We want a new box for our construction-kit range: a desktop robotic arm with a compressed-air claw, which children of eight and up build and then work by hand. Schools keep asking how factory arms move, and they want no batteries or electrics. I'd like the children to see the air doing its work. Plan on 50,000 a year at a middle price, so a special piece has to earn its mould. We mould toys and have our own tool room, but no stretch-blow machine. The bench crew is small: they can put together and leak-test a few air units per box, and the rest goes out loose. Children build it with bare hands, take it apart and build it again.

It should pick up light drums and blocks, 40 to 100 mm across and up to 50 g, from the desk. It lifts them at least 200 mm and reaches 250 mm out from its shoulder. Straight ahead is enough; it needn't swing round. The claw should stay within 15 degrees of pointing straight down. Arm and claw must stay where they're left when the child lets go, and children will keep forcing it at the end of its travel, so nothing may break there. Two minutes of pumping should give at least five grips, and however hard they pump, the air must stay under 6 bar.

Keep it within 600 mm long, 300 wide and 550 high in any position, and under 700 g. It has to stand on a smooth school desk at full stretch without a clamp. It must fit our building system: 10 mm grid, members 9.8 mm thick, and 7.2 mm holes with an 8 mm mouth, 0.8 mm deep, at each face.

# The design

### What 50 g asks at full stretch

The worst position has the boom at its lowest, 22.5° above level, and the forearm 5° below level. The claw is then 190 cos 22.5° + 110 cos 5° = 285 mm from the shoulder. The forearm keeps its attitude when the boom moves, so the boom carries everything beyond the elbow at only 176 mm. With estimated masses that is (0.165 kg × 0.176 m + 0.15 kg × 0.088 m) × 9.81 = 0.41 N m. The elbow needs (0.14 × 0.11 + 0.025 × 0.055) × 9.81 = 0.16 N m.

### Choices that shape the arm

| Question | Option | At the brief's limits | Result |
|---|---|---|---|
| Lifting the boom | Hand crank straight on the joint | 0.41 N m on a 30 mm throw is 14 N; it drops when let go | No |
| | Air cylinder | 57 mm stroke × 95 mm² = 5.4 cm³, seven times a claw stroke; springy between its ends | No |
| | Worm and gear, 40:1 | Holds by itself | **Yes** |
| Elbow drive | Worm at the elbow | Every 50 g there adds 0.09 N m at the shoulder | No |
| | Worm on the tower, with a push rod | Weight stays low | **Yes** |
| Claw | Two jaws | A drum can roll between them | No |
| | Three jaws | Centre a drum | **Yes** |
| Tank | 0.5 litre | Over 200 strokes to 2 bar | No |
| | 0.15 litre | 60 to 70 strokes | **Yes** |

### Two worms on the tower

Each worm has one start, module 1 and a 10 mm pitch radius. Each gear has 40 teeth, so the centres are 30 mm apart, three steps of the grid. The lead angle is atan(3.14 / 62.8) = 2.9°, far below the friction angle of acetal on acetal, so the arm stays where it is left.

The lower gear turns a 90 mm crank, and two 40 mm links lift the boom from it. The gear sees 0.41 × 90 / 82 = 0.45 N m, or 23 N at a tooth. I estimate 0.12 N m at the hand crank with all friction, which is 6 N on its 20 mm throw. Five turns cover the boom's travel. The upper gear turns a 40 mm lever on the shoulder axle, and twelve turns cover the forearm's travel. The cranks' throws of 20 and 30 mm let them pass with 3 mm between them.

Children will crank against the stops. Each crank therefore grips its axle with four spring jaws, which click over: at about 0.18 N m on the shoulder and 0.13 N m on the elbow, by estimate. A tooth then bears about 40 N. Spread over the 4 mm spur face, that is 40 / (4 × 1 × 0.39) = 26 MPa, against about 65 at acetal's yield; fatigue from repeated forcing is still to be worked out.

### Keeping the claw plumb on a 10 mm grid

A third hand drive would need constant correction, so two link loops hold the mast. One carries the tower's attitude to a square frame at the elbow; the other carries it on to the mast. Their opposite sides are not quite equal: 44.7 against 40 mm at the ends of the first; 110 against 100 mm along the second, and 50 against 41 mm at its ends. The mast leans by up to 13° with boom and forearm fully up, and by about 6° the other way with the boom up and the forearm nearly down.

### Grip from a small cylinder

An 11 mm piston with a 5.5 mm rod has 71 mm² on its closing side. At 2 bar that gives 14 N, less about 3 N of seal friction. A ringed rack on the rod turns three toothed fingers at a 9 mm radius. Each pad presses with 11 / 3 × 9 / 75 = 0.44 N. With a friction coefficient of 0.9 on TPE, three pads hold 1.2 N against the load's 0.49 N.

### Air that can't be over-pumped

A relief valve would be one more thing to set and test. Instead, the pump leaves 3 cm³ under its piston after sweeping 8 cm³. That compresses 3.6 to 1: 2.6 bar on the gauge with slow strokes, and 3.6^1.4 − 1 = 5 bar if no heat is lost. Some always is, so I size the air parts for 4.5 bar. At 5 bar the tank's nominal 1.2 mm wall carries 0.5 × 21 / 1.2 = 9 MPa, against about 50 at PETG's yield; the thinnest blown spot must be measured.

A rotary valve shuts off the supply and both cylinder ports when centred, so the claw holds. One hose loops under the tower from tank to valve. Two more run up the boom, under its middle line, with slack at the joints. All are 4 × 2.5 mm polyurethane on barbed nipples.

### Pieces and processes

| Pieces | Material | Process, and what it asks |
|---|---|---|
| Frames, rods, hub, fingers, manifold, tank ring, plunger and its handle, caps, seal retainer, valve body and cover | ABS | Injection moulding; 1° draft, pockets between holes, slides for end sockets, cross holes and the manifold's ports |
| Pins, buttons, axles, locks, gears, worms, cranks, rack, piston, coupling, valve rotor, outlet nipple and nut | Acetal | Injection moulding; it slides and springs |
| Pump and cylinder barrels | Clear PC | Injection moulding; polished bores with 0.3° draft |
| Tank | PETG | Blown from a parison, as there is no stretch-blow machine |
| Pads, suction cups | TPE | Injection moulding |
| Boom panels | PP sheet, 0.4 mm | Die cut |
| Valve seal, gaskets | NBR sheet | Die cut |
| Two springs | Stainless steel | Coiled |

Bought in: five O-rings, the check ball, two tapping screws and the hose.

### Built by a child, tested at the bench

The crew assembles and leak-tests the cylinder, pump and valve. The child pins up one tower side, adds the upper worm, the lift crank and the boom, closes the second side, then fits the rear frames and the lower worm. Links, forearm, mast, claw and air units follow. Axle locks clip on from the side once an axle is in, so no axle has to be threaded through them. Fixed pins are hollow and bear on four low ribs; they rock out again.

### Check against the brief

- **50 g payload:** to be tested. Calculated grip is 2.4 times the weight at 2 bar.
- **40 to 100 mm objects:** met for drums, within the band given below; the pads open to about 125 mm and close to about 25 mm. A 100 mm block is 141 mm across its corners; its grip has yet to be calculated.
- **Lift 200 mm:** met, about 250 mm.
- **Reach 250 mm:** met, 285 mm.
- **Claw within 15° of plumb:** not yet shown: 13° at worst, plus a guessed 1° of play in the joints. If the play measures over 2°, the forearm's upper stop must sit lower.
- **Stays where left:** met for the arm by the worms; the claw's holding time is to be tested for leaks.
- **Forced stops:** to be tested; the jaws' slip torque is an estimate.
- **Two minutes' pumping:** met by calculation, 60 to 70 strokes at one a second.
- **Five grips:** to be tested. Each cycle vents about 8 cm³, 5% of the tank, so about 1.5 bar should remain.
- **Under 6 bar:** met, 5 bar at the limit.
- **Size:** met, about 510 × 240 × 495 mm at the extremes.
- **Under 700 g:** about 650 g by estimate; to be weighed.
- **Stands at full stretch:** met by calculation, even without the pull of the three suction cups. The front two sit at the tips of two leg frames, plugged into the fronts of the foot frames. The tower's 0.39 kg lies 153 mm behind these cups and gives 0.59 N m; the arm's 0.26 kg, 50 mm ahead of them, and the load, 165 mm ahead, take 0.21 N m. With the cups on the foot frames themselves, 50 mm further back, it would be 0.40 against 0.36 N m, and a nudge on the claw could tip the arm. The claw clears the leg frames; a 100 mm drum on the desk does so from 175 mm out.
- **Building system, no electrics, air's work in view:** met: 10 mm grid, 9.8 mm members, 7.2 mm holes with 8 × 0.8 mm mouths; both pistons run in clear barrels.
- **Bare hands:** to be tested with eight-year-olds; a friction pin needs an estimated 60 to 90 N. If that is too much, its ribs must be lower. Wear from rebuilding needs a test too.
- **50,000 a year:** not shown; there are 49 injection-moulded shapes, and each special one must be shown to earn its mould.
- **Middle price:** not costed; moulds and pieces must be priced before release.

Three weak spots stay open. With the forearm fully down, the upper link and mast come within 8° of a straight line, so the claw feels loose there; its swing must be checked against the 15°, and if the claw leans further, these joints need less play. Wide objects can be picked up only in a narrow band: about 35 mm deep with the pads 10 mm above the desk, and under 10 mm with them right on it. I must ask the client whether that is enough; if not, the boom's lower stop has to drop. The valve's seal is pressed with a little under 0.5 MPa, ample at 2.5 bar but with no margin at the pump's peak, where it may weep; it needs a stiffer spring or a narrower land.

design.py (build123d, millimetres) builds the pieces and their assembly, and ends with product, the parts list, where each made piece names the folder of its shop programs. Its other words: bodies: what moves as one, the first standing still; joins: how the copies of a body hold; joints: a tree, each at 0 in the pose drawn; stops: copies that meet at the end of a range; loops: pins that close a linkage; couples: gears, screws, belts and cables; springs: their two ends; cables: drawn only; order: each copy with the way it comes from, and how far; show: about six seconds of the product at work; yearly: how many are made in a year; spec: the ratings, loads, sizes and flows of such a product; drives: what moves each axis; tools: tool points with their payload. Part 1 of 3:

FILE: design.py
"""Pneumatic pivoting arm, built from a moulded construction kit.

Two hand cranks work the boom and the forearm through worms; two parallelograms keep the mast upright.
A hand pump charges a tank, and a lever valve sends its air to the cylinder of the three-jaw claw.
"""
import functools
import math

from build123d import *


# ---- the building system ----
PITCH, GAP = 10, 0.2  # GAP is the play between two layers
BAR = PITCH - GAP  # section of every rod and frame
HALF = BAR / 2
DRAFT = 1
SLOPE, HOLE_SLOPE, POLISHED_SLOPE = (math.tan(math.radians(a)) for a in (DRAFT, 0.8, 0.3))  # draft of walls, of holes and the piston's rod, and of the barrels' bores
HOLE = 7.2  # a plain bore, at its waist
MOUTH, MOUTH_DEPTH, LEAD_IN = 8, 0.8, 0.3  # recess for the pins' collars and the joint pins' barbs
PEG_LENGTH, PIN_LENGTH, STUD_BORE = 5, 7, 5.3
# Pegs and fixed pins hold by friction, tighter than moulded sizes scatter. They are hollow and bear on four low ribs, so that a child can push them in,
# and hold about 40 N once settled; they are rocked out one at a time, and used again.
GRIP, PLAY = 0.09, 0.2  # on the diameter: of what is tight in a hole, and of what turns in it
RIB_WIDTH, RIB_HEIGHT = 1, 0.1
JOURNAL = HOLE - PLAY
PIN_BORE, PIN_SLIT, TONGUE_LENGTH, BARB_ARC = 4.8, 3.4, 7.5, 56  # the acetal tongues of a joint pin strain by 2%
SOCKET_DEPTH, BLIND_DEPTH = 8.4, 7.5
RING = 4.85  # outer radius of the wall round a hole
POCKET_Y = 3.7  # pockets end this far from a rod's middle
FRAME_SIDE = 2 * PITCH  # from a frame's middle to its long rails
FRAME_EDGE = 3  # radius of the long edges on the smooth face
AXLE_ARM, AXLE_PLAY = 2.4, 0.1  # width of the cross's arms; their play in the hub of a gear or worm
NOTCH, NOTCH_WIDTH, NOTCH_STEP = JOURNAL - 0.8, 1.1, PITCH // 2  # the axles' notches for the locks
LOCK_D, LOCK_T = 12.4, 4.8
BUTTON_D, BUTTON_T = 9, 1
PANEL_T = 0.4
CUP_D, DECK = 39, 7  # the feet lie DECK above the table

# ---- gearing ----
MODULE, PRESSURE_ANGLE = 1, 20
TOOTH_PITCH = math.pi * MODULE
FLANK = math.tan(math.radians(PRESSURE_ANGLE))
ADDENDUM, DEDENDUM, THINNING = MODULE, 1.25 * MODULE, 0.15
GEAR_TEETH, FINGER_TEETH = 40, 18
GEAR_SPUR, GEAR_BEVEL = (-3, 1), 0.72  # the straight part of the teeth; their scale at the bevelled face
WORM_R, WORM_LENGTH, WORM_TURNS = 10, 29.8, 8
WORM_CENTRES = WORM_R + GEAR_TEETH * MODULE / 2
CRANK_THROWS, CRANK_HANDLE = (20, 30), 25.5  # they pass each other
JAW_LENGTHS, JAW_SLIT, RIDGE_LENGTH, RIDGE_LIFT = (8.4, 9.4), 1.4, 2.8, 0.7  # the four spring jaws in each crank's hub, stiffer on the shoulder's

# ---- the tower: x toward the claw, the posts' front faces at x = 0 ----
POST_X, SIDE_Y, LEG_Y, FOOT_Y = -5, 35, 45, 65
FOOT_Z, LOWER_Z, UPPER_Z = DECK + 5, DECK + 75, DECK + 135  # middles of the feet and of the two tiers of frames
LEG_X, REAR_X, REAR_END_Y = -25, -115, -45
STRUT_X = REAR_X + PITCH  # the upright rods on the rear frames
LIFT_AXLE = Vector(-15, 0, LOWER_Z + FRAME_SIDE)
SHOULDER = Vector(-25, 0, UPPER_Z + FRAME_SIDE)
LIFT_WORM = Vector(-40, 15, LIFT_AXLE.Z - WORM_CENTRES)  # the worms' rear ends
ELBOW_WORM = Vector(-50, -5, SHOULDER.Z - WORM_CENTRES)
LEVEL_PIVOT = SHOULDER + Vector(-40, 0, 20)
TIE = Vector(POST_X - PITCH, 0, ELBOW_WORM.Z)  # the upper cross tie, which carries the elbow worm's front end

# ---- the arm ----
BOOM, FOREARM, UPPER_LINK, LEVER = 190, 110, 100, 40
LIFT_CRANK, LIFT_LINK, LIFT_EYE = 90, 40, (80, -FRAME_SIDE)
CHEEK_Y, ROD_Y, MID_Y = 25, 15, 5  # the three layers on each side of the middle
WRIST_SPAN, CYLINDER_EYE, HUB_DROP = 50, 70, 50  # along the mast, from the wrist
BOOM_ANGLE, FOREARM_ANGLE, FINGER_ANGLE = 52.2, -13, -38

# ---- the claw ----
HUB_R, PLATE_R, HUB_HEIGHT = 20, 15, 49.8
FINGER_LEG, FINGER_BEND, FINGER_EYE = 40, 38, 7.45
FINGER_PITCH_R = FINGER_TEETH * MODULE / 2
RACK_R = HUB_R - FINGER_PITCH_R
CLAW_CLOSE, CLAW_OPEN = 4.4, 3.6  # the rack's travel
PAD_WIDTH, PAD_SPLAY = 19.8, 15
PAD_LIP, PAD_PIN_BORE = (HOLE - 0.7, 6.2), 4.4  # the lips in a pad's eyes: their bore, and where they end

# ---- the cylinder, with heights from the wrist ----
CYLINDER_BORE, CYLINDER_D, PISTON_ROD = 11, 13, 5.5
CYLINDER_CAP, CYLINDER_CAP_D, CAP_FLOOR = (8, 21), 16.2, 1.3
HEAD_SIDE, HEAD_Z = 19.8, (60, 75)
PORT_Z = (16.7, 64.1)
PISTON_Z, PISTON_LENGTH, COUPLING_Z = 46, 6, (-17, -2)
CORD, GLAND, PISTON_SEAL, SEAL_SQUEEZE = 2, 2.6, 7.5, 0.15  # both sliding O-rings are greased, and squeezed by this share
ROD_SEAL, ROD_GLAND, BUSH_SEAL, BUSH_GROOVE = (5.3, 1.8), 2.3, (9, 1.5), 2  # bore and cord, and the width of the groove
BUMP_D, BUMP_HEIGHT = 4.6, 0.55  # two bumps on each barrel snap into the round windows of its cap
NIPPLE_D, NIPPLE_BARB, NIPPLE_BORE, NIPPLE_LENGTH, TUBE_D = 3.2, 0.2, 1.2, 7, 4

# ---- the tank set, with heights from its lower mounting tubes ----
TANK = Vector(-92, -90, LOWER_Z + FRAME_SIDE)
TANK_R, TANK_TOP, TANK_WALL, NECK_WALL = 22.3, 123.5, 1.2, 1
NECK_D, NECK_PITCH, NECK_FLOOR = 28, 3, -10.5  # a 28 mm bottle neck
THREAD_DEPTH, THREAD_CREST, THREAD_FLANKS = 0.36, 0.3, (10, 30)  # both buttress threads: in pitches, and the loaded and the free flank
THREAD_TURNS, THREAD_PLAY, LUG_ARC = 3, 0.45, 80
NECK_GASKET, OUTLET_GASKET, SQUEEZE, GASKET_BORES = 2, 1.5, 0.2, (19.6, 8)  # each is squeezed by this share
MOUNT_X, MOUNT_HALF = (REAR_X - TANK.X, 27), (39.9, 19.9)  # the long and the short mounting tube
RING_Z = UPPER_Z - LOWER_Z
DUCT_Z, DUCT_D, DUCT_BORE, DUCT_X = -23.5, 19, 15, (-37, 6)
OUTLET_X, OUTLET_D, OUTLET_PITCH, OUTLET_Z = -4, 16, 2, -40.5
NECK_ROOT, FLANGE_D = NECK_D - 2 * THREAD_DEPTH * NECK_PITCH, OUTLET_D - 2 * THREAD_DEPTH * OUTLET_PITCH
OUTLET_TIP = 19  # from the nipple's flange to where the tube begins
PUMP_X, PUMP_BORE, PUMP_D, PLUNGER_D = -45.5, 11.7, 15, 10  # the bore at z = 0
PUMP_FLOOR, PUMP_CAP, CAP_ROOF, PUMP_BUMP_Z = -29.7, (65, 76), 2, 69.5
PUMP_PISTON_Z, PUMP_PISTON_LENGTH, GRIP_SOCKET = -5, 9, 22
FOOT_SPIGOT, FOOT_BORE, FOOT_SEAL, FOOT_GROOVE = 19, 9.7, (12, 1.8), (15.2, 17.6)  # from the pump's axis
FOOT_NECK, FOOT_CATCH, FOOT_BARB = 15.8, (2.6, 5), 7  # the duct's wider mouth, its two windows, and the barbs' width
BALL_D, BALL_LIFT, SEAT_APEX, SEAT_BORE = 5, 1.5, 6.1, 2.4  # the outlet check valve on its cone of 90 degrees
SPRING_D, SPRING_WIRE, SPRING_FITTED, SPRING_FREE, SPRING_PERCH = 4, 0.25, 9, 10.5, 1.8
BALL_X = PUMP_X + SEAT_APEX + BALL_D / 2 * math.sqrt(2)

# ---- the valve: z along the rotor's axis, x along the lever ----
VALVE = Vector(REAR_X, 62, (LOWER_Z + UPPER_Z) / 2)
VALVE_X, VALVE_HALF, VALVE_Z, VALVE_WALL = (-11.9, 12.5), 17, (-6, 6), 1.5
VALVE_ROOF, VALVE_SEAL_T, VALVE_SQUEEZE, COVER_PAD = 4, 2, 0.3, 1.3
PORT_R, PORT_STEP, PORT_D, CHANNEL_ARC, CHANNEL_WIDTH, ROTOR_R, ROTOR_PIN = 7.5, 40, 2, 32, 1.6, 10, 10
LAND_ARC, LAND_WIDTH, HEEL_R, HEEL_ARC, HEEL_WIDTH = 124, 4.2, 8.4, 50, 2.6  # what the rotor presses on the seal
VALVE_SPRING_D, VALVE_SPRING_WIRE, VALVE_SPRING_Z, VALVE_SPRING_FREE = 7.4, 1.1, (-7.6, 0.4), 11.4  # 50 N as fitted
VALVE_SCREWS, VALVE_SCREW, VALVE_BOSS = [(7.8, 13), (-7.8, -13)], (2.2, 9.5), 5
VALVE_LEVER_D, VALVE_LEVER = 6, 45

X, Y, Z = Vector(1, 0, 0), Vector(0, 1, 0), Vector(0, 0, 1)


# ================================ shared features ================================
def polar(r, angle):
    return r * math.cos(math.radians(angle)), r * math.sin(math.radians(angle))


def profile(*points):
    """A half section (radius, height) to revolve about z."""
    with BuildSketch(Plane.XZ) as section:
        Polygon(*points, align=None)
    return section.sketch


def turned(*points):
    with BuildPart() as body:
        revolve(profile(*points), Axis.Z)
    return body.part


def hole_r(depth):
    """Radius of a kit hole at a depth under its face."""
    return HOLE / 2 + (HALF - depth) * HOLE_SLOPE


# radius and depth along a kit hole's mouth, from just above its face
HOLE_MOUTH = [(MOUTH / 2 + 0.18, -0.1), (MOUTH / 2 + 0.03, LEAD_IN), (MOUTH / 2, MOUTH_DEPTH), (hole_r(MOUTH_DEPTH), MOUTH_DEPTH)]


@functools.cache
def blind_hole(depth):
    """Its mouth is at the origin and opens toward +z. It only narrows, so a plain core pin draws out of it."""
    return turned((0, 0.1), *((r, -d) for r, d in HOLE_MOUTH), (hole_r(depth), -depth), (0, -depth))


def socket():
    return blind_hole(SOCKET_DEPTH)


@functools.cache
def through_hole():
    upper = [(r, HALF - d) for r, d in HOLE_MOUTH]
    return turned((0, HALF + 0.1), *upper, (HOLE / 2, 0), *((r, -z) for r, z in upper[::-1]), (0, -HALF - 0.1))


@functools.cache
def web_pocket(depth):
    """The three-cornered pocket between two holes and the side wall, sunk from z = HALF."""
    with BuildPart() as pocket:
        with BuildSketch(Plane.XY.offset(HALF)):
            Polygon((0, 1.7), (1.6, POCKET_Y), (-1.6, POCKET_Y), align=None)
        extrude(amount=-depth, taper=1)
    return pocket.part


def pocket_places(between, faces=(0, 180)):
    """between: (x, y, direction of the row) for each gap between two holes."""
    return [Pos(x, y) * Rot(0, 0, way + side) * Rot(0, face, 0) for x, y, way in between for side in (0, 180) for face in faces]


def gaps(holes):
    return [((k + 0.5) * PITCH, 0, 0) for k in range(holes - 1)]


def plug_r(z):
    """Radius of what is tight in a kit hole, at z from midway between two layers."""
    return hole_r(z - GAP / 2) + GRIP / 2


@functools.cache
def rib_relief(root, tip):
    """What is taken off a stud to leave its four ribs; root and tip are the stud's radius and height at its two ends."""
    (root_r, low), (tip_r, high) = root, tip
    with BuildPart() as relief:
        revolve(profile((root_r - RIB_HEIGHT, low), (HALF, low), (HALF, high), (tip_r - RIB_HEIGHT, high)), Axis.Z)
        with BuildSketch(Plane.XY.offset(low)):
            add(cross(RIB_WIDTH, 2 * PITCH))
        extrude(amount=high - low, mode=Mode.SUBTRACT)
    return relief.part


@functools.cache
def plug(length):
    """A ribbed stud that follows the hole's draft, with a lead-in at its tip."""
    root = (plug_r(-0.6), -0.6)
    with BuildPart() as stud:
        revolve(profile((0, -0.6), root, (plug_r(length - 0.6), length - 0.6), (plug_r(length) - 0.45, length - 0.06), (0, length)), Axis.Z)
        add(rib_relief(root, (plug_r(length), length)), mode=Mode.SUBTRACT)
    return stud.part


@functools.cache
def pin_bore(floor, length, d=PIN_BORE):
    return turned((0, floor), (d / 2 - (length - floor) * SLOPE, floor), (d / 2, length), (0, length))


PEG_CORE = (2.6, 3, 5.8)  # length, width and depth of the pocket in a peg's underside


@functools.cache
def peg():
    """Stands on a face at x = 0 toward +x."""
    with BuildPart() as stud:
        with Locations(Pos(GAP / 2, 0) * Rot(0, 90, 0)):
            add(plug(PEG_LENGTH))
        with BuildSketch(Plane.XY.offset(-plug_r(0))), Locations((PEG_LENGTH / 2 - 0.2, 0)):
            Rectangle(*PEG_CORE[:2])
        extrude(amount=PEG_CORE[2], taper=DRAFT, mode=Mode.SUBTRACT)
    return stud.part


@functools.cache
def snap_end(end):
    """The two barbs of a pin that ends at z = end; they spring out in the far mouth of a hole."""
    catch, barb = end - MOUTH_DEPTH + 0.08, MOUTH / 2 - 0.04
    with BuildPart() as barbs:
        for angle in (0, 180):
            with BuildSketch(Plane.XZ.rotated((0, 0, angle - BARB_ARC / 2))):
                Polygon((3, catch), (barb, catch), (barb, catch + 0.15), (JOURNAL / 2 - 0.2, end), (3, end), align=None)
            revolve(axis=Axis.Z, revolution_arc=BARB_ARC)
    return barbs.part


@functools.cache
def bar(cells):
    """A drafted bar whose first cell lies at the origin."""
    with BuildPart() as blank:
        with BuildSketch(), Locations(((cells - 1) * PITCH / 2, 0)):
            Rectangle((cells - 1) * PITCH + BAR, BAR)
        extrude(amount=HALF, both=True, taper=DRAFT)
    return blank.part


@functools.cache
def cross(arm, d):
    with BuildSketch() as section:
        Rectangle(d + 1, arm)
        Rectangle(arm, d + 1)
        Circle(d / 2, mode=Mode.INTERSECT)
    return section.sketch


@functools.cache
def axle_seat(length, grip):
    """A hub's hole: a cross that slides on the axle in the middle, between two round bores that end in a lead-in."""
    r = HOLE / 2
    with BuildPart() as seat_tool:
        extrude(cross(AXLE_ARM + AXLE_PLAY, JOURNAL + AXLE_PLAY), length / 2, both=True)
        with Locations((0, 0), Rot(180, 0, 0)):
            add(turned((0, grip / 2 - 0.8), (AXLE_ARM / 2, grip / 2 - 0.8), (r, grip / 2), (r + (length - grip) / 2 * SLOPE, length / 2), (0, length / 2)))
    return seat_tool.part


@functools.cache
def tooth(teeth):
    """One involute tooth that points along +x."""
    r = teeth * MODULE / 2
    base, root, tip = r * math.cos(math.radians(PRESSURE_ANGLE)), r - DEDENDUM, r + ADDENDUM
    involute = lambda at: math.tan(a := math.acos(base / at)) - a
    half = lambda at: math.degrees((TOOTH_PITCH / 2 - THINNING) / (2 * r) + involute(r) - involute(at))
    low = max(base, root)
    with BuildSketch() as outline:
        with BuildLine():
            for side in (1, -1):
                ThreePointArc(*(polar(at, side * half(at)) for at in (low, r, tip)))
                Line(polar(root - 0.5, side * half(low)), polar(low, side * half(low)))
            Line(polar(tip, half(tip)), polar(tip, -half(tip)))
            Line(polar(root - 0.5, half(low)), polar(root - 0.5, -half(low)))
        make_face()
    return outline.sketch


@functools.cache
def nipple(length=NIPPLE_LENGTH, root=0.6):
    """A barbed hose nipple along +z, for a tube of 4 x 2.5."""
    r = NIPPLE_D / 2
    return turned((0, -root), (TUBE_D / 2, -root), (TUBE_D / 2, 1), (r + 0.1, 1.2), (r, length - 2.7), (r + NIPPLE_BARB, length - 2.5), (r - 0.1, length), (0, length))


# ================================ frames and rods ================================
def frame_cells(cells):
    """The hole centres round a frame, without the two corners that hold its sockets."""
    end = (cells - 1) * PITCH
    rails = [(k * PITCH, y) for k in range(cells - 1) for y in (-FRAME_SIDE, FRAME_SIDE)]
    return rails + [(x, k * PITCH) for x in (0, end) for k in (-1, 0, 1)]


def frame_pockets(cells, faces):
    end = (cells - 1) * PITCH
    between = [((k + 0.5) * PITCH, y, 0) for k in range(cells - 2) for y in (-FRAME_SIDE, FRAME_SIDE)]
    between += [(x, y, 90) for x in (0, end) for y in (-PITCH / 2, PITCH / 2)]
    corners = [Pos(0, y * PITCH) * Rot(0, 0, 90) * Rot(0, face, 0) for y in (-1.5, 1.5) for face in faces]
    return pocket_places(between, faces) + corners


def frame_sockets(cells):
    return [Pos((cells - 1) * PITCH + HALF, y) * Rot(0, 90, 0) for y in (-FRAME_SIDE, FRAME_SIDE)]


@functools.cache
def frame_blank(cells):
    end = (cells - 1) * PITCH
    with BuildPart() as blank:
        with BuildSketch(), Locations((end / 2, 0)):
            Rectangle(end + BAR, 2 * FRAME_SIDE + BAR)
        extrude(amount=HALF, both=True, taper=DRAFT)
        with BuildSketch(), Locations((end / 2, 0)):
            Rectangle(end - BAR, 2 * FRAME_SIDE - BAR)
        extrude(amount=HALF, both=True, taper=-DRAFT, mode=Mode.SUBTRACT)
        with Locations(frame_sockets(cells)):
            add(socket(), mode=Mode.SUBTRACT)
    return blank.part


def smooth_frame(cells, pierced):
    """Honeycomb on the -z face; only the pierced holes come through the smooth one."""
    with BuildPart() as frame:
        add(frame_blank(cells))
        top = frame.faces().sort_by(Axis.Z)[-1]
        fillet(top.outer_wire().edges().filter_by(Axis.X), FRAME_EDGE)
        with BuildSketch(), Locations([p for p in pierced if p[1]]):
            Circle(HALF + 0.15)
        extrude(amount=HALF, taper=DRAFT)
        with Locations([Pos(-HALF, y) * Rot(0, 0, 180) for y in (-FRAME_SIDE, FRAME_SIDE)]):
            add(peg())
        with Locations(pierced):
            add(through_hole(), mode=Mode.SUBTRACT)
        with Locations([Pos(x, y, -HALF) * Rot(180, 0, 0) for x, y in frame_cells(cells) if (x, y) not in pierced]):
            add(blind_hole(BLIND_DEPTH), mode=Mode.SUBTRACT)
        with Locations(frame_pockets(cells, (180,))):
            add(web_pocket(6), mode=Mode.SUBTRACT)
    return frame.part


def make_long_frame():
    return smooth_frame(10, [(0, 0), (9 * PITCH, 0), *((k * PITCH, y) for k in (0, 4, 8) for y in (-FRAME_SIDE, FRAME_SIDE))])


def make_leg_frame():
    return smooth_frame(5, [(0, 0), (4 * PITCH, 0), (2 * PITCH, -FRAME_SIDE), (2 * PITCH, FRAME_SIDE)])


RAIL_PORT = 5.6  # the three openings in the end face, between the sockets


def make_elbow_frame():
    with BuildPart() as frame:
        add(frame_blank(5))
        with Locations(frame_cells(5)):
            add(through_hole(), mode=Mode.SUBTRACT)
        with BuildSketch(Plane.YZ.offset(4 * PITCH + HALF)), GridLocations(PITCH, 0, 3, 1):
            Circle(RAIL_PORT / 2)
        extrude(amount=-HALF, taper=DRAFT, mode=Mode.SUBTRACT)
        with Locations(frame_pockets(5, (0, 180))):
            add(web_pocket(3.5), mode=Mode.SUBTRACT)
    return frame.part


def plain_rod(holes, blank):
    with BuildPart() as rod:
        add(blank)
        with Locations([(k * PITCH, 0) for k in range(holes)]):
            add(through_hole(), mode=Mode.SUBTRACT)
        with Locations(pocket_places(gaps(holes))):
            add(web_pocket(3.5), mode=Mode.SUBTRACT)
    return rod.part


def make_rod_3():
    return plain_rod(3, bar(3))


def make_rod_5():
    return plain_rod(5, bar(5))


def make_rod_6():
    """The elbow's lever: it reaches one hole past the axle, and so takes both pegs of the gear"""
    return plain_rod(6, bar(6))


def make_rod_11():
    return plain_rod(11, bar(11))


def make_rounded_rod():
    with BuildPart() as blank:
        with BuildSketch(), Locations((3 * PITCH, 0)):
            SlotCenterToCenter(6 * PITCH, BAR)
        extrude(amount=HALF, both=True, taper=DRAFT)
    return plain_rod(7, blank.part)


MAST_SOCKETS = [Pos(-PITCH - HALF, 0) * Rot(0, -90, 0), Pos(7 * PITCH + HALF, 0) * Rot(0, 90, 0) * Rot(0, 0, 180)]


def make_mast_rod():
    with BuildPart() as blank:
        with Locations((-PITCH, 0)):
            add(bar(9))
        with Locations(MAST_SOCKETS):
            add(socket(), mode=Mode.SUBTRACT)
    return plain_rod(7, blank.part)


@functools.cache
def saddle_pocket(rings):
    """The recess on both faces round a cross hole's tube, between the rings of the holes beside it."""
    reach = PITCH - 2 if len(rings) == 2 else 5.3
    with BuildPart() as pocket:
        with BuildSketch(Plane.XY.offset(HALF)):
            with Locations(((reach - PITCH + 2) / 2, 0)):
                Rectangle(reach + PITCH - 2, 2 * POCKET_Y)
            with Locations([(x, 0) for x in rings]):
                Circle(RING + 0.05, mode=Mode.SUBTRACT)
        extrude(amount=-2.4, taper=1.5)
        Cylinder(RING - 0.15, BAR, rotation=(90, 0, 0), mode=Mode.SUBTRACT)
        mirror(about=Plane.XY)
    return pocket.part


@functools.cache
def socket_pocket():
    """The recess on both faces that shows the tube of an end socket."""
    with BuildPart() as pocket:
        with Locations((0.2, 0, HALF)):
            Box(6.8, 2 * POCKET_Y, 4, align=Align.CENTER)
        Cylinder(RING - 0.15, BAR, rotation=(0, 90, 0), mode=Mode.SUBTRACT)
        mirror(about=Plane.XY)
    return pocket.part


def cross_holes(cells):
    return [Pos(k * PITCH, 0) * Rot(90, 0, 0) for k in range(1, cells, 2)]


def end_socket(cells):
    return Pos((cells - 1) * PITCH + HALF, 0) * Rot(0, 90, 0)


def dual_rod(cells, plugs=True):
    """Holes along z and along y in turn; with plugs, a peg at one end and a socket in the last cell."""
    with BuildPart() as rod:
        add(bar(cells))
        eyes = range(0, cells - plugs, 2)
        for k in range(1, cells, 2):
            with Locations((k * PITCH, 0)):
                add(saddle_pocket((-PITCH, PITCH) if k + 1 in eyes else (-PITCH,)), mode=Mode.SUBTRACT)
        if plugs:
            with Locations(Pos(-HALF, 0) * Rot(0, 0, 180)):
                add(peg())
            with Locations(end_socket(cells)):
                add(socket(), mode=Mode.SUBTRACT)
            with Locations(((cells - 1) * PITCH, 0)):
                add(socket_pocket(), mode=Mode.SUBTRACT)
        with Locations(*((k * PITCH, 0) for k in eyes), *cross_holes(cells)):
            add(through_hole(), mode=Mode.SUBTRACT)
    return rod.part


def make_dual_rod_15():
    return dual_rod(15)


def make_dual_rod_5():
    return dual_rod(5)


def make_lift_link():
    return dual_rod(5, plugs=False)


def make_cross_rod():
    """Three cells: a peg, one hole and a socket."""
    with BuildPart() as rod:
        add(bar(3))
        with Locations(Pos(-HALF, 0) * Rot(0, 0, 180)):
            add(peg())
        with Locations((PITCH, 0)):
            add(through_hole(), mode=Mode.SUBTRACT)
        with Locations(end_socket(3)):
            add(socket(), mode=Mode.SUBTRACT)
        with Locations((2 * PITCH, 0)):
            add(socket_pocket(), mode=Mode.SUBTRACT)
        for side in (1, -1):
            with BuildSketch(Plane.XY.offset(side * HALF)), Locations((0.7, 2.15), (0.7, -2.15)):
                Rectangle(8.6, 3.1)
            extrude(amount=-side * 4.1, taper=1, mode=Mode.SUBTRACT)
    return rod.part


def make_connector():
    """One hole between two pegs."""
    with BuildPart() as part:
        with BuildSketch():
            Circle(HALF + 0.05)
        extrude(amount=HALF, both=True, taper=DRAFT)
        Cylinder(4.4, BAR - 0.2, rotation=(0, 90, 0))
        with PolarLocations(HALF, 2):
            add(peg())
        add(through_hole(), mode=Mode.SUBTRACT)
    return part.part


# ================================ pins, axles and gears ================================
COLLAR_R = MOUTH / 2 - 0.08
OVER = Rot(0, 180, 0)


def collar():
    return turned((0, -0.7), (COLLAR_R - 0.05, -0.7), (COLLAR_R, 0), (COLLAR_R - 0.05, 0.7), (0, 0.7))


def make_pin():
    """A fixed pin: two hollow friction studs and a collar."""
    with BuildPart() as pin:
        add(collar())
        with Locations((0, 0), OVER):
            add(plug(PIN_LENGTH))
            add(pin_bore(0, PIN_LENGTH, STUD_BORE), mode=Mode.SUBTRACT)
    return pin.part


def make_joint_pin():
    """Tight below z = 0, a journal above; it snaps into the far mouths of both holes."""
    end, r = GAP / 2 + BAR, JOURNAL / 2
    with BuildPart() as pin:
        revolve(profile((0, -end), (r - 0.3, -end), (r, 0.5 - end), (plug_r(PITCH / 2), -PITCH / 2), (plug_r(0), 0), (r, 0), (r, end - 0.5), (r - 0.3, end), (0, end)), Axis.Z)
        add(collar())
        with Locations((0, 0), OVER):
            add(snap_end(end))
            add(pin_bore(0, end), mode=Mode.SUBTRACT)
        with Locations((0, 0, end), (0, 0, -end)):
            Box(PIN_SLIT, BAR, 2 * TONGUE_LENGTH, mode=Mode.SUBTRACT)
    return pin.part


def make_pad_pin():
    """Tight in the finger; the pad's lips lie in its two grooves"""
    r, h, groove = (HOLE + GRIP) / 2, PAD_WIDTH / 2, PAD_LIP[0] / 2
    bore = PAD_PIN_BORE / 2
    half = [(r, HALF), (groove, HALF + 0.1), (groove, PAD_LIP[1] + 0.1), (r, PAD_LIP[1] + 0.2), (r, h - 0.8), (r - 0.4, h), (bore, h)]
    with BuildPart() as pin:
        revolve(profile(*((x, -z) for x, z in half[::-1]), *half, (bore - h * SLOPE, 0)), Axis.Z)
        add(rib_relief((r, -h), (r, h)), mode=Mode.SUBTRACT)
    return pin.part


FINGER_PIN = 2 * PITCH + BAR


def make_finger_pin():
    """Its barbs lie in the mouths of two hub blocks and so tie the hub together."""
    r, h, bore = HOLE / 2, FINGER_PIN / 2, PIN_BORE / 2
    with BuildPart() as pin:
        revolve(profile((bore - h * SLOPE, 0), (r, 0), (r, h - 1.2), (r - 0.4, h), (bore, h)), Axis.Z)
        add(snap_end(h))
        with Locations((0, 0, h)):
            Box(PIN_SLIT, BAR, 2 * TONGUE_LENGTH, mode=Mode.SUBTRACT)
        mirror(about=Plane.XY)
    return pin.part


def make_button():
    """Its head holds a panel against a frame."""
    with BuildPart() as button:
        revolve(profile((0, -BUTTON_T), (BUTTON_D / 2 - 0.3, -BUTTON_T), (BUTTON_D / 2, -0.5), (BUTTON_D / 2, 0), (0, 0)), Axis.Z)
        with Locations((0, 0, PANEL_T - GAP / 2)):
            add(plug(PEG_LENGTH))
            add(pin_bore(0, PEG_LENGTH, STUD_BORE), mode=Mode.SUBTRACT)
    return button.part


def axle(length):
    """A cross with a square notch for a lock at every half pitch."""
    r, out, w = JOURNAL / 2, JOURNAL / 2 + 0.3, NOTCH_WIDTH / 2
    notches = [(x, z + NOTCH_STEP / 2 + dz) for z in range(0, length, NOTCH_STEP) for x, dz in ((out, -w - 0.05), (NOTCH / 2, -w), (NOTCH / 2, w), (out, w + 0.05))]
    with BuildPart() as shaft:
        extrude(cross(AXLE_ARM, JOURNAL), length)
        revolve(profile((0, 0), (r - 0.5, 0), (out, 1.2), *notches, (out, length - 1.2), (r - 0.5, length), (0, length)), Axis.Z, mode=Mode.INTERSECT)
    return shaft.part


def make_axle_100():
    return axle(100)


def make_axle_125():
    return axle(125)


def make_axle_150():
    return axle(150)


LOCK_MOUTH, LOCK_BACK = JOURNAL - 1.1, 1.3


def make_axle_lock():
    """A clip that is pushed onto a fitted axle from the side, mouth (+x) first, with about 25 N; two beads lie in a notch and hold about 80 N along it."""
    r, arm, lip, rim = JOURNAL / 2 + 0.05, AXLE_ARM + 0.1, LOCK_MOUTH / 2, LOCK_D / 2
    with BuildPart() as lock:
        Cylinder(rim, LOCK_T)
        chamfer(lock.edges().filter_by(GeomType.CIRCLE), 0.4)
        with BuildSketch():
            add(cross(arm, 2 * r))
            Rectangle(2 * (rim - LOCK_BACK), arm)  # the slit that lets it spring
            Polygon((0, -lip), (2.1, -lip), (rim, -lip - 1.2), (rim, lip + 1.2), (2.1, lip), (0, lip), align=None)
        extrude(amount=LOCK_T / 2, both=True, mode=Mode.SUBTRACT)
        with GridLocations(0, NOTCH + 0.66, 1, 2):
            Box(arm + 0.2, 0.6, NOTCH_WIDTH - 0.1)
    return lock.part


def make_gear():
    """Spur teeth that run on as bevel teeth toward +z; on the other face two plain pegs for a rod, which the axle's locks keep on them."""
    root, web = GEAR_TEETH * MODULE / 2 - DEDENDUM, 0.9
    with BuildSketch() as teeth:
        Circle(root)
        with PolarLocations(0, GEAR_TEETH):
            add(tooth(GEAR_TEETH))
    with BuildPart() as gear:
        with BuildSketch(Plane.XY.offset(GEAR_SPUR[0])):
            add(teeth.sketch)
        extrude(amount=GEAR_SPUR[1] - GEAR_SPUR[0])
        with BuildSketch(Plane.XY.offset(GEAR_SPUR[1])):
            add(teeth.sketch)
        with BuildSketch(Plane.XY.offset(HALF)):
            add(teeth.sketch)
            scale(by=GEAR_BEVEL, about=(0, 0, 0))
        loft(ruled=True)
        revolve(profile((0, GEAR_SPUR[0]), (0, -4.4), (17.8, -4.4), (18.2, GEAR_SPUR[0])), Axis.Z)  # rim
        revolve(profile((0, web), (12, web), (12.3, HALF), (0, HALF)), Axis.Z, mode=Mode.SUBTRACT)
        revolve(profile((0, -web), (16, -web), (16.2, -HALF), (0, -HALF)), Axis.Z, mode=Mode.SUBTRACT)
        with BuildSketch():
            Circle(4.9)
        extrude(amount=HALF, both=True, taper=DRAFT)  # hub
        with BuildSketch(Plane.XY.offset(-web)), PolarLocations(10.4, 4, 45):
            Rectangle(11.8, 1.1)
        extrude(amount=-2.6)  # ribs
        with PolarLocations(PITCH, 2):
            add(turned((0, 0), (4.4, 0), (4.3, -3.4), (COLLAR_R, -3.6), (COLLAR_R - 0.05, -HALF - 0.7), (0, -HALF - 0.7)))
            with Locations(Pos(0, 0, -PITCH / 2) * OVER):
                add(plug(PIN_LENGTH))
                add(pin_bore(-PITCH / 2 - web, PIN_LENGTH), mode=Mode.SUBTRACT)
        with PolarLocations(PITCH - 0.5, 2, 90):
            Cylinder(2.9, 5.8)
            Cylinder(1.6, 5.8, mode=Mode.SUBTRACT)
        add(axle_seat(BAR, 7), mode=Mode.SUBTRACT)
    return gear.part


@functools.cache
def core_out(depth, outer):
    """Four pockets between a hub and its rim, sunk from z = 0."""
    with BuildPart() as pockets:
        revolve(profile((4.9, 0), (outer, 0), (outer - depth * SLOPE, -depth), (4.9 + depth * SLOPE, -depth)), Axis.Z)
        with BuildSketch(Plane.XY.offset(-depth)), PolarLocations(6, 4, 45):
            Rectangle(8, 1.5)
        extrude(amount=depth, taper=DRAFT, mode=Mode.SUBTRACT)
    return pockets.part


def make_worm():
    """Single start, right hand, on z = 0; the groove begins toward +x."""
    root, tip = WORM_R - DEDENDUM, WORM_R + ADDENDUM
    turn = lambda r: 360 * (TOOTH_PITCH / 4 + THINNING + (r - WORM_R) * FLANK) / TOOTH_PITCH
    length = WORM_TURNS * TOOTH_PITCH
    hub = WORM_LENGTH - length
    with BuildSketch(Plane.XY.offset(hub)) as section:
        with BuildLine():
            ThreePointArc(*(polar(root, k * turn(root)) for k in (-1, 0, 1)))
            ThreePointArc(*(polar(tip, a) for a in (turn(tip), 180, -turn(tip))))
            for side in (1, -1):
                Spline([polar(r, side * turn(r)) for r in (root + (tip - root) * k / 6 for k in range(7))])
        make_face()
    one_turn = Solid.extrude_linear_with_rotation(section.sketch.face(), (0, 0, hub), (0, 0, TOOTH_PITCH), 360)
    with BuildPart() as worm:
        with Locations([(0, 0, k * TOOTH_PITCH) for k in range(WORM_TURNS)]):
            add(one_turn)
        revolve(profile((0, hub), (root + 0.1, hub), (tip + 1, hub + 3), (tip + 1, WORM_LENGTH - 3), (root + 0.1, WORM_LENGTH), (0, WORM_LENGTH)), Axis.Z, mode=Mode.INTERSECT)
        add(turned((0, 0), (4.75, 0), (4.85, hub), (0, hub)))
        with Locations(Pos(0, 0, WORM_LENGTH), Pos(0, 0, hub) * Rot(180, 0, 0)):
            add(core_out(length / 2 - 1, root - 1.3), mode=Mode.SUBTRACT)
        with Locations((0, 0, WORM_LENGTH / 2)):
            add(axle_seat(WORM_LENGTH, 10), mode=Mode.SUBTRACT)
    return worm.part


CRANK_HUB = PITCH + HALF - 0.1


def crank_bore():
    r = HOLE / 2
    return turned((0, -HALF), (r + 0.4, -HALF), (r + 0.05, 0.4 - HALF), (r - 0.07, CRANK_HUB - RIDGE_LENGTH), (r - 0.07, CRANK_HUB), (0, CRANK_HUB))


def hand_crank(throw, jaw_length):
    """Its hub reaches through the rear frame and is slit into four jaws. Their ridges lie between the axle's arms, and click over them at a stop."""
    r, bore, top, root = JOURNAL / 2, HOLE / 2, JOURNAL / 2 - RIDGE_LIFT, CRANK_HUB - jaw_length
    corner = polar(r, 45 - math.degrees(math.asin(AXLE_ARM / JOURNAL)))
    flank = lambda x: corner[1] + x - corner[0] + GRIP / 2  # at 45 degrees, and a little into the arms
    with BuildPart() as ridge:
        with BuildSketch(Plane.XY.offset(CRANK_HUB)):
            Polygon((top, -flank(top)), (bore, -flank(bore)), (bore + 0.2, 0), (bore, flank(bore)), (top, flank(top)), align=None)
        extrude(amount=-RIDGE_LENGTH)
        add(turned((0, CRANK_HUB - 0.8), (top, CRANK_HUB - 0.8), (r, CRANK_HUB), (0, CRANK_HUB)), mode=Mode.SUBTRACT)
        add(turned((0, CRANK_HUB - RIDGE_LENGTH), (bore, CRANK_HUB - RIDGE_LENGTH), (top, CRANK_HUB - RIDGE_LENGTH + 0.5), (0, CRANK_HUB - RIDGE_LENGTH + 0.5)), mode=Mode.SUBTRACT)
    with BuildPart() as crank:
        with BuildSketch(), Locations((throw / 2, 0)):
            SlotCenterToCenter(throw, BAR)
        extrude(amount=HALF, both=True, taper=DRAFT)
        add(turned((0, HALF), (4.8, HALF), (4.8, root), (4.25, CRANK_HUB), (0, CRANK_HUB)))
        with BuildSketch(Plane.XY.offset(-HALF)), Locations((throw, 0)):
            add(cross(2.8, JOURNAL))
        extrude(amount=-CRANK_HANDLE, taper=0.7)
        for side in (1, -1):
            with BuildSketch(Plane.XY.offset(side * HALF)), Locations((throw / 2, 0)):
                RectangleRounded(throw - BAR, 2 * POCKET_Y - 0.4, 1)
            extrude(amount=-side * 4, taper=1, mode=Mode.SUBTRACT)
        with Locations((throw, 0)):
            add(turned((0, 2.5 - HALF), (3, 2.5 - HALF), (3.2, HALF), (0, HALF)), mode=Mode.SUBTRACT)
        add(crank_bore(), mode=Mode.SUBTRACT)
        with BuildSketch(Plane.XY.offset(root)), PolarLocations(bore, 4):
            Rectangle(bore, JAW_SLIT)
        extrude(amount=jaw_length, taper=-DRAFT, mode=Mode.SUBTRACT)
        with PolarLocations(0, 4, 45):
            add(ridge.part)
    return crank.part


def make_short_crank():
    return hand_crank(CRANK_THROWS[0], JAW_LENGTHS[0])


def make_long_crank():
    return hand_crank(CRANK_THROWS[1], JAW_LENGTHS[1])


def make_suction_cup():
    """Its stem is tight in a hole, and has a bead that snaps into the far mouth"""
    r, top, bead, stem = CUP_D / 2, DECK + PITCH, MOUTH / 2 - 0.03, plug_r(MOUTH_DEPTH)
    with BuildPart() as cup:
        with BuildSketch(Plane.XZ):
            with BuildLine():
                ThreePointArc((0, 4.2), (10, 2.9), (r - 1, 0))
                Polyline((r - 1, 0), (r, 0), (r, 0.6))
                ThreePointArc((r, 0.6), (12.5, 3.7), (5.5, DECK - 0.6))
                Polyline((5.5, DECK - 0.6), (5.4, DECK + 0.1), (stem, DECK + 0.1), (stem, top - 0.85), (bead, top - 0.85), (bead, top - 0.6), (stem - 0.4, top),
                         (1.6, top), (1.2, top - 1), (1.1, DECK - 0.5), (0, DECK - 0.5), (0, 4.2))
            make_face()
        revolve(axis=Axis.Z)
    return cup.part


# The buttons stand where no link passes.
LOWER_BUTTONS, UPPER_BUTTONS, FAR_BUTTONS = [(20, -FRAME_SIDE), (90, 0)], [(100, 0), (160, -FRAME_SIDE)], [(100, 0), (180, -FRAME_SIDE)]
BOOM_STAYS = [(40, -FRAME_SIDE), (140, -FRAME_SIDE)]
LEVEL_STOP, PUSH_STOP = (120, FRAME_SIDE), (0, PITCH)  # pins in the near and the far cheek, on which the control rods land near their eyes
PANEL_TOPS = (15.8, 13.2)  # on the near and the far cheek: under the level rod's stop, and under the push rod at its stop


def panel(outline, buttons):
    """A die-cut sheet in the boom's coordinates, notched for the buttons' shanks."""
    with BuildPart() as sheet:
        with BuildSketch() as blank:
            Polygon(*outline, align=None)
            fillet(blank.vertices(), 1.5)
            with Locations(buttons):
                Circle(HOLE / 2 + 0.15, mode=Mode.SUBTRACT)
        extrude(amount=PANEL_T / 2, both=True)
    return sheet.part


def lower_sheet(top):
    return panel([(13, -22.5), (33, -22.5), (33, -14.6), (70, -14.6), (74, -12.4), (92.5, -12.4), (92.5, top), (25, top), (25, -13), (13, -13)], LOWER_BUTTONS)


def upper_sheet(top, end, buttons):
    return panel([(97.5, -18), (130, -18), (134, -14.6), (146, -14.6), (152, -22.5), *end, (183, top), (97.5, top)], buttons)


def make_lower_panel():
    return lower_sheet(PANEL_TOPS[0])


def make_far_lower_panel():
    return lower_sheet(PANEL_TOPS[1])


def make_upper_panel():
    """Its lower corner is cut back for the upper link."""
    return upper_sheet(PANEL_TOPS[0], [(164, -22.5), (183, -11)], UPPER_BUTTONS)


def make_far_upper_panel():
    return upper_sheet(PANEL_TOPS[1], [(180, -22.5), (188, -14.5), (188, -11), (183, -6)], FAR_BUTTONS)


# ================================ the claw ================================
FINGER_KNEE = Pos(FINGER_LEG, 0) * Rot(0, 0, -FINGER_BEND)
FINGER_TIP = FINGER_KNEE * Pos(FINGER_LEG, 0)


def make_finger():
    """A bent rod whose root is a pinion."""
    knee, leg_holes = Vector(FINGER_LEG, 0), FINGER_LEG // PITCH
    along, across = Vector(polar(1, -FINGER_BEND)), Vector(polar(1, 90 - FINGER_BEND))
    mitre, tip = Vector(polar(HALF / math.cos(math.radians(FINGER_BEND / 2)), 90 - FINGER_BEND / 2)), knee + along * FINGER_LEG
    with BuildPart() as finger:
        with BuildSketch():
            with BuildLine():
                Polyline((0, -HALF), knee - mitre, tip - across * HALF)
                ThreePointArc(tip - across * HALF, tip + along * HALF, tip + across * HALF)
                Polyline(tip + across * HALF, knee + mitre, (0, HALF))
                ThreePointArc((0, HALF), (-HALF, 0), (0, -HALF))
            make_face()
        extrude(amount=HALF, taper=DRAFT)
        mirror(about=Plane.XY)
        with BuildSketch():
            Circle(FINGER_PITCH_R - DEDENDUM)
            with Locations([Rot(0, 0, 180 + k * 360 / FINGER_TEETH) for k in range(-6, 7)]):
                add(tooth(FINGER_TEETH))
        extrude(amount=2.9, both=True)
        with Locations([leg * Pos(k * PITCH, 0) for leg in (Pos(0, 0), FINGER_KNEE) for k in range(1, leg_holes + 1)]):
            add(through_hole(), mode=Mode.SUBTRACT)
        with BuildSketch():
            Circle(FINGER_EYE / 2)
        extrude(amount=HALF, both=True, taper=-DRAFT, mode=Mode.SUBTRACT)
        with Locations(*pocket_places(gaps(leg_holes)), *(FINGER_KNEE * p for p in pocket_places(gaps(leg_holes + 1)[1:]))):
            add(web_pocket(3.5), mode=Mode.SUBTRACT)
        with Locations([p * Rot(0, face, 0) for p in (Pos(FINGER_LEG - PITCH / 2, 0), FINGER_KNEE * Pos(PITCH / 2, 0)) for face in (0, 180)]):
            add(web_pocket(3.5), mode=Mode.SUBTRACT)
    return finger.part


PAD_FLOOR = -9.8


def make_pad():
    """A toothed shoe that straddles the finger's tip; it grips toward -x."""
    eyes = [(0, 0), polar(PITCH, 90 + PAD_SPLAY), polar(PITCH, -90 - PAD_SPLAY)]
    eye = [(PAD_LIP[0] / 2, PAD_LIP[1]), (HOLE / 2, PAD_LIP[1] + 0.1), (HOLE / 2, PAD_WIDTH)]
    half = [(5.4, 1.5), (1.8, 14.5), (-1, 17), (-11.3, 17), (-14, 14.8), (-14, 13.2), (-11.4, 10.6), (-11.4, 8.2), (-14, 5.5), (-14, 3.9), (-11.4, 1.2)]
    with BuildPart() as pad:
        with BuildSketch():
            Polygon(*half, *((x, -y) for x, y in half[::-1]), align=None)
        extrude(amount=PAD_WIDTH / 2 - 0.6, both=True, taper=DRAFT)
        with BuildSketch(), Locations(eyes):
            Circle(4.7)
        extrude(amount=PAD_WIDTH / 2, both=True, taper=DRAFT)
        with BuildSketch(Plane.YZ.offset(PAD_FLOOR)):
            Rectangle(40, BAR + 0.1)
        extrude(amount=16, taper=-DRAFT, mode=Mode.SUBTRACT)
        with Locations(eyes):
            add(turned((0, -PAD_WIDTH), *((r, -z) for r, z in eye[::-1]), *eye, (0, PAD_WIDTH)), mode=Mode.SUBTRACT)
    return pad.part


HUB_ROWS, STUD = [k * PITCH for k in range(-2, 3)], HOLE + GRIP
WING_IN, WING_OUT, WING_END = 5.1, 14.9, HUB_R + HALF  # from a finger's plane; from the hub's axis


def wing_point(side, r, offset):
    """On the block that faces -y: r along a finger's plane, and offset from it."""
    return Vector(side * (r * math.cos(math.pi / 6) - offset / 2), -r / 2 - offset * math.cos(math.pi / 6))


def wing_bore(side):
    """A wing's hole, at z = 0, with a mouth that widens toward the wing's tip."""
    floor, face = (Plane(wing_point(side, HUB_R + shift, offset), x_dir=Z, z_dir=wing_point(side, 0, 1)) for shift, offset in ((0, WING_OUT - MOUTH_DEPTH), (0.25, WING_OUT)))
    with BuildPart() as bore:
        for plane, d in ((floor, MOUTH), (face, MOUTH + 0.54)):
            with BuildSketch(plane):
                Circle(d / 2)
        loft()
        with BuildSketch(floor):
            Circle(HOLE / 2)
        extrude(amount=-BAR)
    return bore.part


def wing_relief(side):
    """Opens a wing's hole toward the hub's inside, so that a pin of each mould half forms one side of it"""
    outer, inner = (wing_point(side, HUB_R, offset) for offset in (WING_OUT - MOUTH_DEPTH, WING_IN - 0.5))
    across = wing_point(side, 1, 0)
    with BuildPart() as relief:
        for reach, grown in ((0, 0.06), (WING_OUT, 0.7)):
            with BuildSketch(Plane((outer + inner) / 2 + Y * reach, x_dir=Z, z_dir=across)):
                Rectangle(HOLE + grown, (outer - inner).length + 2 * grown)
        loft()
    return relief.part


def make_hub_block():
    """A third of the hub: a column that takes the plates' studs, and two wings for the fingers' pins."""
    face = HUB_R - 0.1
    knee = 2 * (face - WING_OUT * math.cos(math.pi / 6))
    wing = [(knee, WING_OUT), (WING_END, WING_OUT), (WING_END, WING_IN), (5, WING_IN)]
    with BuildPart() as block:
        with BuildSketch():
            Polygon(*(wing_point(1, *p) for p in wing), *(wing_point(-1, *p) for p in wing[::-1]), align=None)
            Circle(PLATE_R + 0.1, mode=Mode.SUBTRACT)
        extrude(amount=HUB_HEIGHT / 2, both=True)
        parting = wing_point(1, WING_END, WING_IN).Y
        with BuildSketch(Plane.XZ.offset(-parting)):
            Rectangle(4 * HUB_R, HUB_HEIGHT)
        extrude(amount=HUB_R, both=True, taper=DRAFT, mode=Mode.INTERSECT)
        tips = [e for e in block.edges() if abs(e.center().Z) > HUB_HEIGHT / 2 - 1 and abs((e.center() - Z * e.center().Z - wing_point(math.copysign(1, e.center().X), WING_END, PITCH)).length) < 0.5]
        fillet(tips, 3.5)
        with BuildSketch(Plane.XZ.offset(PLATE_R + 0.2)):  # lengthens the three middle holes
            Rectangle(BAR - 0.4, 3 * PITCH - 0.4)
        extrude(amount=-1.8, taper=DRAFT)
        with Locations([Pos(0, HALF - face, z) * Rot(90, 0, 0) for z in HUB_ROWS[1:-1]]):
            add(through_hole(), mode=Mode.SUBTRACT)
        with Locations([Pos(0, -face, z) * Rot(-90, 0, 0) for z in HUB_ROWS[::4]]):
            add(turned((0, -0.1), *HOLE_MOUTH[:3], (HOLE / 2 + 0.02, MOUTH_DEPTH), (HOLE / 2, face + parting), (HOLE / 2 + 0.04, PITCH - 3), (0, PITCH - 3)), mode=Mode.SUBTRACT)
        with BuildSketch(Plane.XZ.offset(PITCH)):  # the knees are cored from inside
            with Locations((6.5, 0), (-6.5, 0)):
                Rectangle(3.2, HUB_HEIGHT - 3.5)
        extrude(amount=7.6, taper=1.5, mode=Mode.SUBTRACT)
        with Locations([(0, 0, z) for z in HUB_ROWS]):
            for side in (1, -1):
                add([wing_bore(side), wing_relief(side)], mode=Mode.SUBTRACT)
    return block.part


def hub_stud(length):
    """Stands on x = 0 toward +x, and is cored from both sides. It only locates a block, which the finger pins hold."""
    with BuildPart() as stud:
        with BuildSketch(Plane.YZ.offset(-0.5)):
            Circle(STUD / 2)
        extrude(amount=length + 0.5)
        chamfer(stud.edges().sort_by(Axis.X)[-1], 0.4)
        with Locations(Rot(0, 90, 0)):
            add(rib_relief((STUD / 2, -0.5), (STUD / 2, length)), mode=Mode.SUBTRACT)
        for side in (1, -1):
            with BuildSketch(Plane.XY.offset(side * STUD / 2)), Locations((length / 2 - 0.2, 0)):
                Rectangle(length - 2.8, 3.4)
            extrude(amount=-side * 2.8, taper=1.5, mode=Mode.SUBTRACT)
    return stud.part


def make_hub_plate():
    with BuildPart() as plate:
        with BuildSketch():
            Circle(PLATE_R - 0.1)
        extrude(amount=HALF, both=True, taper=DRAFT)
        with PolarLocations(PLATE_R - 0.1, 3, 270):
            add(hub_stud(HUB_R - PLATE_R - 0.1))
        with Locations((0, 0), *(polar(PITCH, a) for a in range(0, 360, 90))):
            add(through_hole(), mode=Mode.SUBTRACT)
        with BuildSketch(Plane.XY.offset(-HALF)), PolarLocations(9.8, 4, 45):
            Circle(2.5)
        extrude(amount=7.5, taper=1, mode=Mode.SUBTRACT)  # cored from the hidden face
    return plate.part


RACK_Z = (CLAW_OPEN + 0.6 - 2 * PITCH + HALF, 2 * PITCH - HALF - CLAW_CLOSE)  # from the fingers' pivots
RACK_STEM = (-29, HUB_DROP + COUPLING_Z[0])
TONGUE, TONGUE_T, TONGUE_WIDTH, TONGUE_CATCH = 6.8, 2.2, 4.2, 4.8  # the ends of the stem and the piston's rod in the coupling
RACK_PHASE = -math.radians((FINGER_ANGLE + 180 / FINGER_TEETH) % (360 / FINGER_TEETH)) * FINGER_PITCH_R
RACK_RINGS = [z for k in range(-4, 5) if RACK_Z[0] + 1.2 < (z := RACK_PHASE + k * TOOTH_PITCH) < RACK_Z[1] - 1.2]


@functools.cache
def tongue():
    """Two barbed prongs on z = 0, narrow enough to pass the rod's seal."""
    w = TONGUE_WIDTH / 2
    with BuildPart() as prongs:
        with BuildSketch(Plane.XZ):
            Polygon((w - 1.2, -0.3), (w, -0.3), (w, TONGUE_CATCH), (w + 0.5, TONGUE_CATCH), (w + 0.5, TONGUE_CATCH + 0.4), (w - 0.2, TONGUE), (w - 1, TONGUE), align=None)
            mirror(about=Plane.YZ)
        extrude(amount=TONGUE_T / 2, both=True)
        Cylinder(w + 0.5, 3 * TONGUE, mode=Mode.INTERSECT)
    return prongs.part


def make_rack():
    """Round rack with its stem: the rings mesh with all three fingers, and the stem's barbs snap into the coupling"""
    root, tip = RACK_R - DEDENDUM, RACK_R + ADDENDUM
    half = lambda r: TOOTH_PITCH / 4 - THINNING / 2 - (r - RACK_R) * FLANK
    teeth = [(r, z + side * half(r)) for z in RACK_RINGS for r, side in ((root, -1), (tip, -1), (tip, 1), (root, 1))]
    low, top = RACK_STEM
    with BuildPart() as rack:
        revolve(profile((0, RACK_Z[1] - 2), (root - 1.9, RACK_Z[1] - 2), (root - 1.5, RACK_Z[0]), (root, RACK_Z[0]), *teeth, (root, RACK_Z[1] - 0.3), (4.5, RACK_Z[1]), (0, RACK_Z[1])), Axis.Z)
        with BuildSketch(Plane.XY.offset(low)):
            add(cross(AXLE_ARM, JOURNAL))
        extrude(amount=top - low)
        add(turned((0, top - 1.5), (JOURNAL / 2, top - 1.5), (JOURNAL / 2, top), (0, top)))
        with Locations((0, 0, top)):
            add(tongue())
    return rack.part


# ================================ the cylinder ================================
def tube(outside, inside, length):
    with BuildPart() as cut:
        with BuildSketch():
            Circle(outside / 2)
            Circle(inside / 2, mode=Mode.SUBTRACT)
        extrude(amount=length)
    return cut.part

@functools.cache
def bump(r):
    """On a barrel of radius r, toward +y: a square catch above z = 0 and a ramp below."""
    with BuildPart() as stud:
        with BuildSketch(Plane.XZ.offset(0.8 - r)):
            Circle(BUMP_D / 2)
        extrude(amount=-2, taper=DRAFT)
        revolve(profile((r - 0.4, -BUMP_D / 2 - 0.2), (r + BUMP_HEIGHT, 0.3), (r + BUMP_HEIGHT, BUMP_D), (r - 0.4, BUMP_D)), Axis.Z, mode=Mode.INTERSECT)
    return stud.part


BUSH_Z, BUSH_FLANGE, BUSH_HEIGHT = CYLINDER_CAP[0] + CAP_FLOOR, 1, 6.4
GATE_FLAT = 0.5  # on the retainer's flange, so that the gate's stub clears the cap
BARREL_MOUTH, BUSH_TOP, CYLINDER_BUMP_Z = BUSH_Z + BUSH_FLANGE, BUSH_Z + BUSH_HEIGHT, 14.8
ROD_SEAL_Z, BUSH_SEAL_Z, PISTON_SEAL_Z = BUSH_Z + ROD_GLAND / 2, BUSH_TOP - 1.2 - BUSH_GROOVE / 2, PISTON_Z + PISTON_LENGTH / 2
HEAD_POCKET, HEAD_ROOM = (6.75, 5.3, 3.7, 6.6), 7.6  # middle and size of the pockets that core the head; the width of the room over the piston's stop


def cylinder_r(z):
    """The polished bore, which widens toward the mouth."""
    return CYLINDER_BORE / 2 + (PISTON_SEAL_Z - z) * POLISHED_SLOPE


BARREL_R = cylinder_r(BARREL_MOUTH) + 1.25


def make_cylinder_barrel():
    """Barrel, head and both nipples in one moulding. The ledge under the head backs the piston while the coupling is snapped on."""
    (low, high), side, roof = HEAD_Z, HEAD_SIDE / 2, PORT_Z[1] + 1
    with BuildPart() as barrel:
        revolve(profile((0, BARREL_MOUTH), (BARREL_R, BARREL_MOUTH), (BARREL_R, CYLINDER_CAP[1]), (CYLINDER_D / 2, low + 1), (0, low + 1)), Axis.Z)
        with BuildSketch(Plane.XZ), Locations((0, (low + high) / 2)):
            Rectangle(HEAD_SIDE, high - low)
        extrude(amount=side, both=True, taper=DRAFT)
        for x, z in zip((CYLINDER_CAP_D / 2, side), PORT_Z):
            with Locations(Pos(-x, 0, z) * Rot(0, -90, 0)):
                add(nipple(root=x - CYLINDER_BORE / 2))
        with Locations((0, 0, CYLINDER_BUMP_Z)), PolarLocations(0, 2):
            add(bump(BARREL_R))
        revolve(profile((0, BARREL_MOUTH), (cylinder_r(BARREL_MOUTH) + 0.3, BARREL_MOUTH), (cylinder_r(BARREL_MOUTH + 1.1), BARREL_MOUTH + 1.1),
                        (cylinder_r(low), low), (0, low)), Axis.Z, mode=Mode.SUBTRACT)  # with a lead-in of 15 degrees for the seals
        with BuildSketch(Plane.XY.offset(low)):
            Circle(cylinder_r(low) - 0.1)
            Rectangle(HEAD_ROOM, HEAD_SIDE, mode=Mode.INTERSECT)
        extrude(amount=roof - low, taper=DRAFT, mode=Mode.SUBTRACT)
        with BuildSketch(Plane.YZ), Locations([(0, z) for z in PORT_Z]):
            Circle(NIPPLE_BORE / 2)
        extrude(amount=-HEAD_SIDE, mode=Mode.SUBTRACT)
        with Locations([Pos(0, way * side, CYLINDER_EYE) * Rot(-90 * way, 0, 0) for way in (1, -1)]):
            add(blind_hole(side), mode=Mode.SUBTRACT)
        with BuildSketch(Plane.XY.offset(high)), GridLocations(2 * HEAD_POCKET[0], 2 * HEAD_POCKET[1], 2, 2):
            RectangleRounded(*HEAD_POCKET[2:], 0.6)
        extrude(amount=low + 1.5 - high, taper=DRAFT, mode=Mode.SUBTRACT)
    return barrel.part


def cylinder_cap_bore():
    r, high = BARREL_R + 0.03, CYLINDER_CAP[1]
    return turned((0, BUSH_Z), (r, BUSH_Z), (r + 0.09, high - 0.6), (r + 0.3, high), (0, high))


def nipple_slot():
    with BuildPart() as slot:
        with BuildSketch(Plane.YZ):
            SlotCenterPoint((0, CYLINDER_CAP[1]), (0, PORT_Z[0]), TUBE_D + 0.2)
        extrude(amount=-CYLINDER_CAP_D)
    return slot.part


def make_cylinder_cap():
    """It snaps over the barrel's bumps and clamps the seal retainer; a slot passes the lower nipple."""
    (low, high), r, eye = CYLINDER_CAP, CYLINDER_CAP_D / 2, PISTON_ROD / 2 + 0.15
    with BuildPart() as cap:
        revolve(profile((eye, low), (r - 0.4, low), (r, low + 0.4), (r, high), (eye, high)), Axis.Z)
        add([cylinder_cap_bore(), nipple_slot()], mode=Mode.SUBTRACT)
        with Locations((0, 0, CYLINDER_BUMP_Z)):
            Cylinder(BUMP_D / 2 + 0.05, 2 * CYLINDER_CAP_D, rotation=(90, 0, 0), mode=Mode.SUBTRACT)
    return cap.part


def make_seal_retainer():
    """A bush in the barrel's mouth: it guides the rod, and carries the rod's seal inside and its own outside"""
    r, eye, gland = cylinder_r(BUSH_TOP) - 0.06, PISTON_ROD / 2 + 0.12, PISTON_ROD / 2 + (1 - SEAL_SQUEEZE) * ROD_SEAL[1]
    root, low, high = BUSH_SEAL[0] / 2, BUSH_SEAL_Z - BUSH_GROOVE / 2, BUSH_SEAL_Z + BUSH_GROOVE / 2
    with BuildPart() as bush:
        revolve(profile((gland + 0.3, BUSH_Z), (BARREL_R - 0.05, BUSH_Z), (BARREL_R - 0.05, BARREL_MOUTH), (r, BARREL_MOUTH), (r, low), (root, low), (root, high), (r, high),
                        (r, BUSH_TOP - 0.3), (r - 0.3, BUSH_TOP), (eye + 0.15, BUSH_TOP), (eye, BUSH_Z + ROD_GLAND), (gland, BUSH_Z + ROD_GLAND), (gland, BUSH_Z + 0.4)), Axis.Z)
        split(bisect_by=Plane.YZ.offset(GATE_FLAT + 0.05 - BARREL_R))
    return bush.part


SLEEVE_R, SLEEVE_Z = 3.7, BUSH_TOP + CLAW_OPEN


def rod_r(z):
    return PISTON_ROD / 2 + (z - ROD_SEAL_Z) * HOLE_SLOPE


def make_piston():
    """One moulding with its rod, whose tip has a lead-in of 20 degrees. The rod's shoulder lands on the retainer, so that the open claw puts no load on hub and mast."""
    r, groove, end, top = CYLINDER_BORE / 2 - 0.15, CYLINDER_BORE / 2 - (1 - SEAL_SQUEEZE) * CORD, COUPLING_Z[1], PISTON_Z + PISTON_LENGTH
    low, high = PISTON_SEAL_Z - GLAND / 2, PISTON_SEAL_Z + GLAND / 2
    with BuildPart() as piston:
        revolve(profile((0, end), (rod_r(end) - 0.4, end), (rod_r(end + 1.1), end + 1.1), (rod_r(SLEEVE_Z), SLEEVE_Z), (SLEEVE_R, SLEEVE_Z), (SLEEVE_R + 0.3, PISTON_Z),
                        (r - 0.3, PISTON_Z), (r, PISTON_Z + 0.3), (r, low), (groove, low), (groove, high), (r, high), (r, top - 0.4), (r - 0.3, top),
                        (2.6, top), (2.25, SLEEVE_Z + 1.5), (1.55, SLEEVE_Z + 0.5), (1.35, end + 2), (0, end + 2)), Axis.Z)
        with Locations(Pos(0, 0, end) * Rot(180, 0, 0)):
            add(tongue())
    return piston.part


def make_coupling():
    """Alike at both ends: the barbs of the rod and of the rack spring into its window."""
    length, pocket = COUPLING_Z[1] - COUPLING_Z[0], (TONGUE_T + PLAY, TONGUE_WIDTH + PLAY)
    with BuildPart() as coupling:
        revolve(profile((0, 0), (4.5, 0), (4.5, 1.5), (4.8, 1.8), (4.8, length - 0.3), (4.5, length), (0, length)), Axis.Z)
        Box(*pocket, 2 * length, mode=Mode.SUBTRACT)
        for end, inward in ((0, 1), (length, -1)):
            with BuildSketch(Plane.XY.offset(end)):
                Rectangle(pocket[0] + 2 * LEAD_IN, pocket[1] + 2 * LEAD_IN)
            extrude(amount=inward * LEAD_IN, taper=45, mode=Mode.SUBTRACT)
        with BuildSketch(Plane.XZ), Locations((0, length / 2)):
            Rectangle(pocket[0], length - 2 * TONGUE_CATCH + 0.2)
        extrude(amount=HALF, both=True, taper=-DRAFT, mode=Mode.SUBTRACT)
    return coupling.part


def o_ring(bore, cord):
    with BuildPart() as ring:
        Torus((bore + cord) / 2, cord / 2)
    return ring.part


def make_rod_seal():
    return o_ring(*ROD_SEAL)
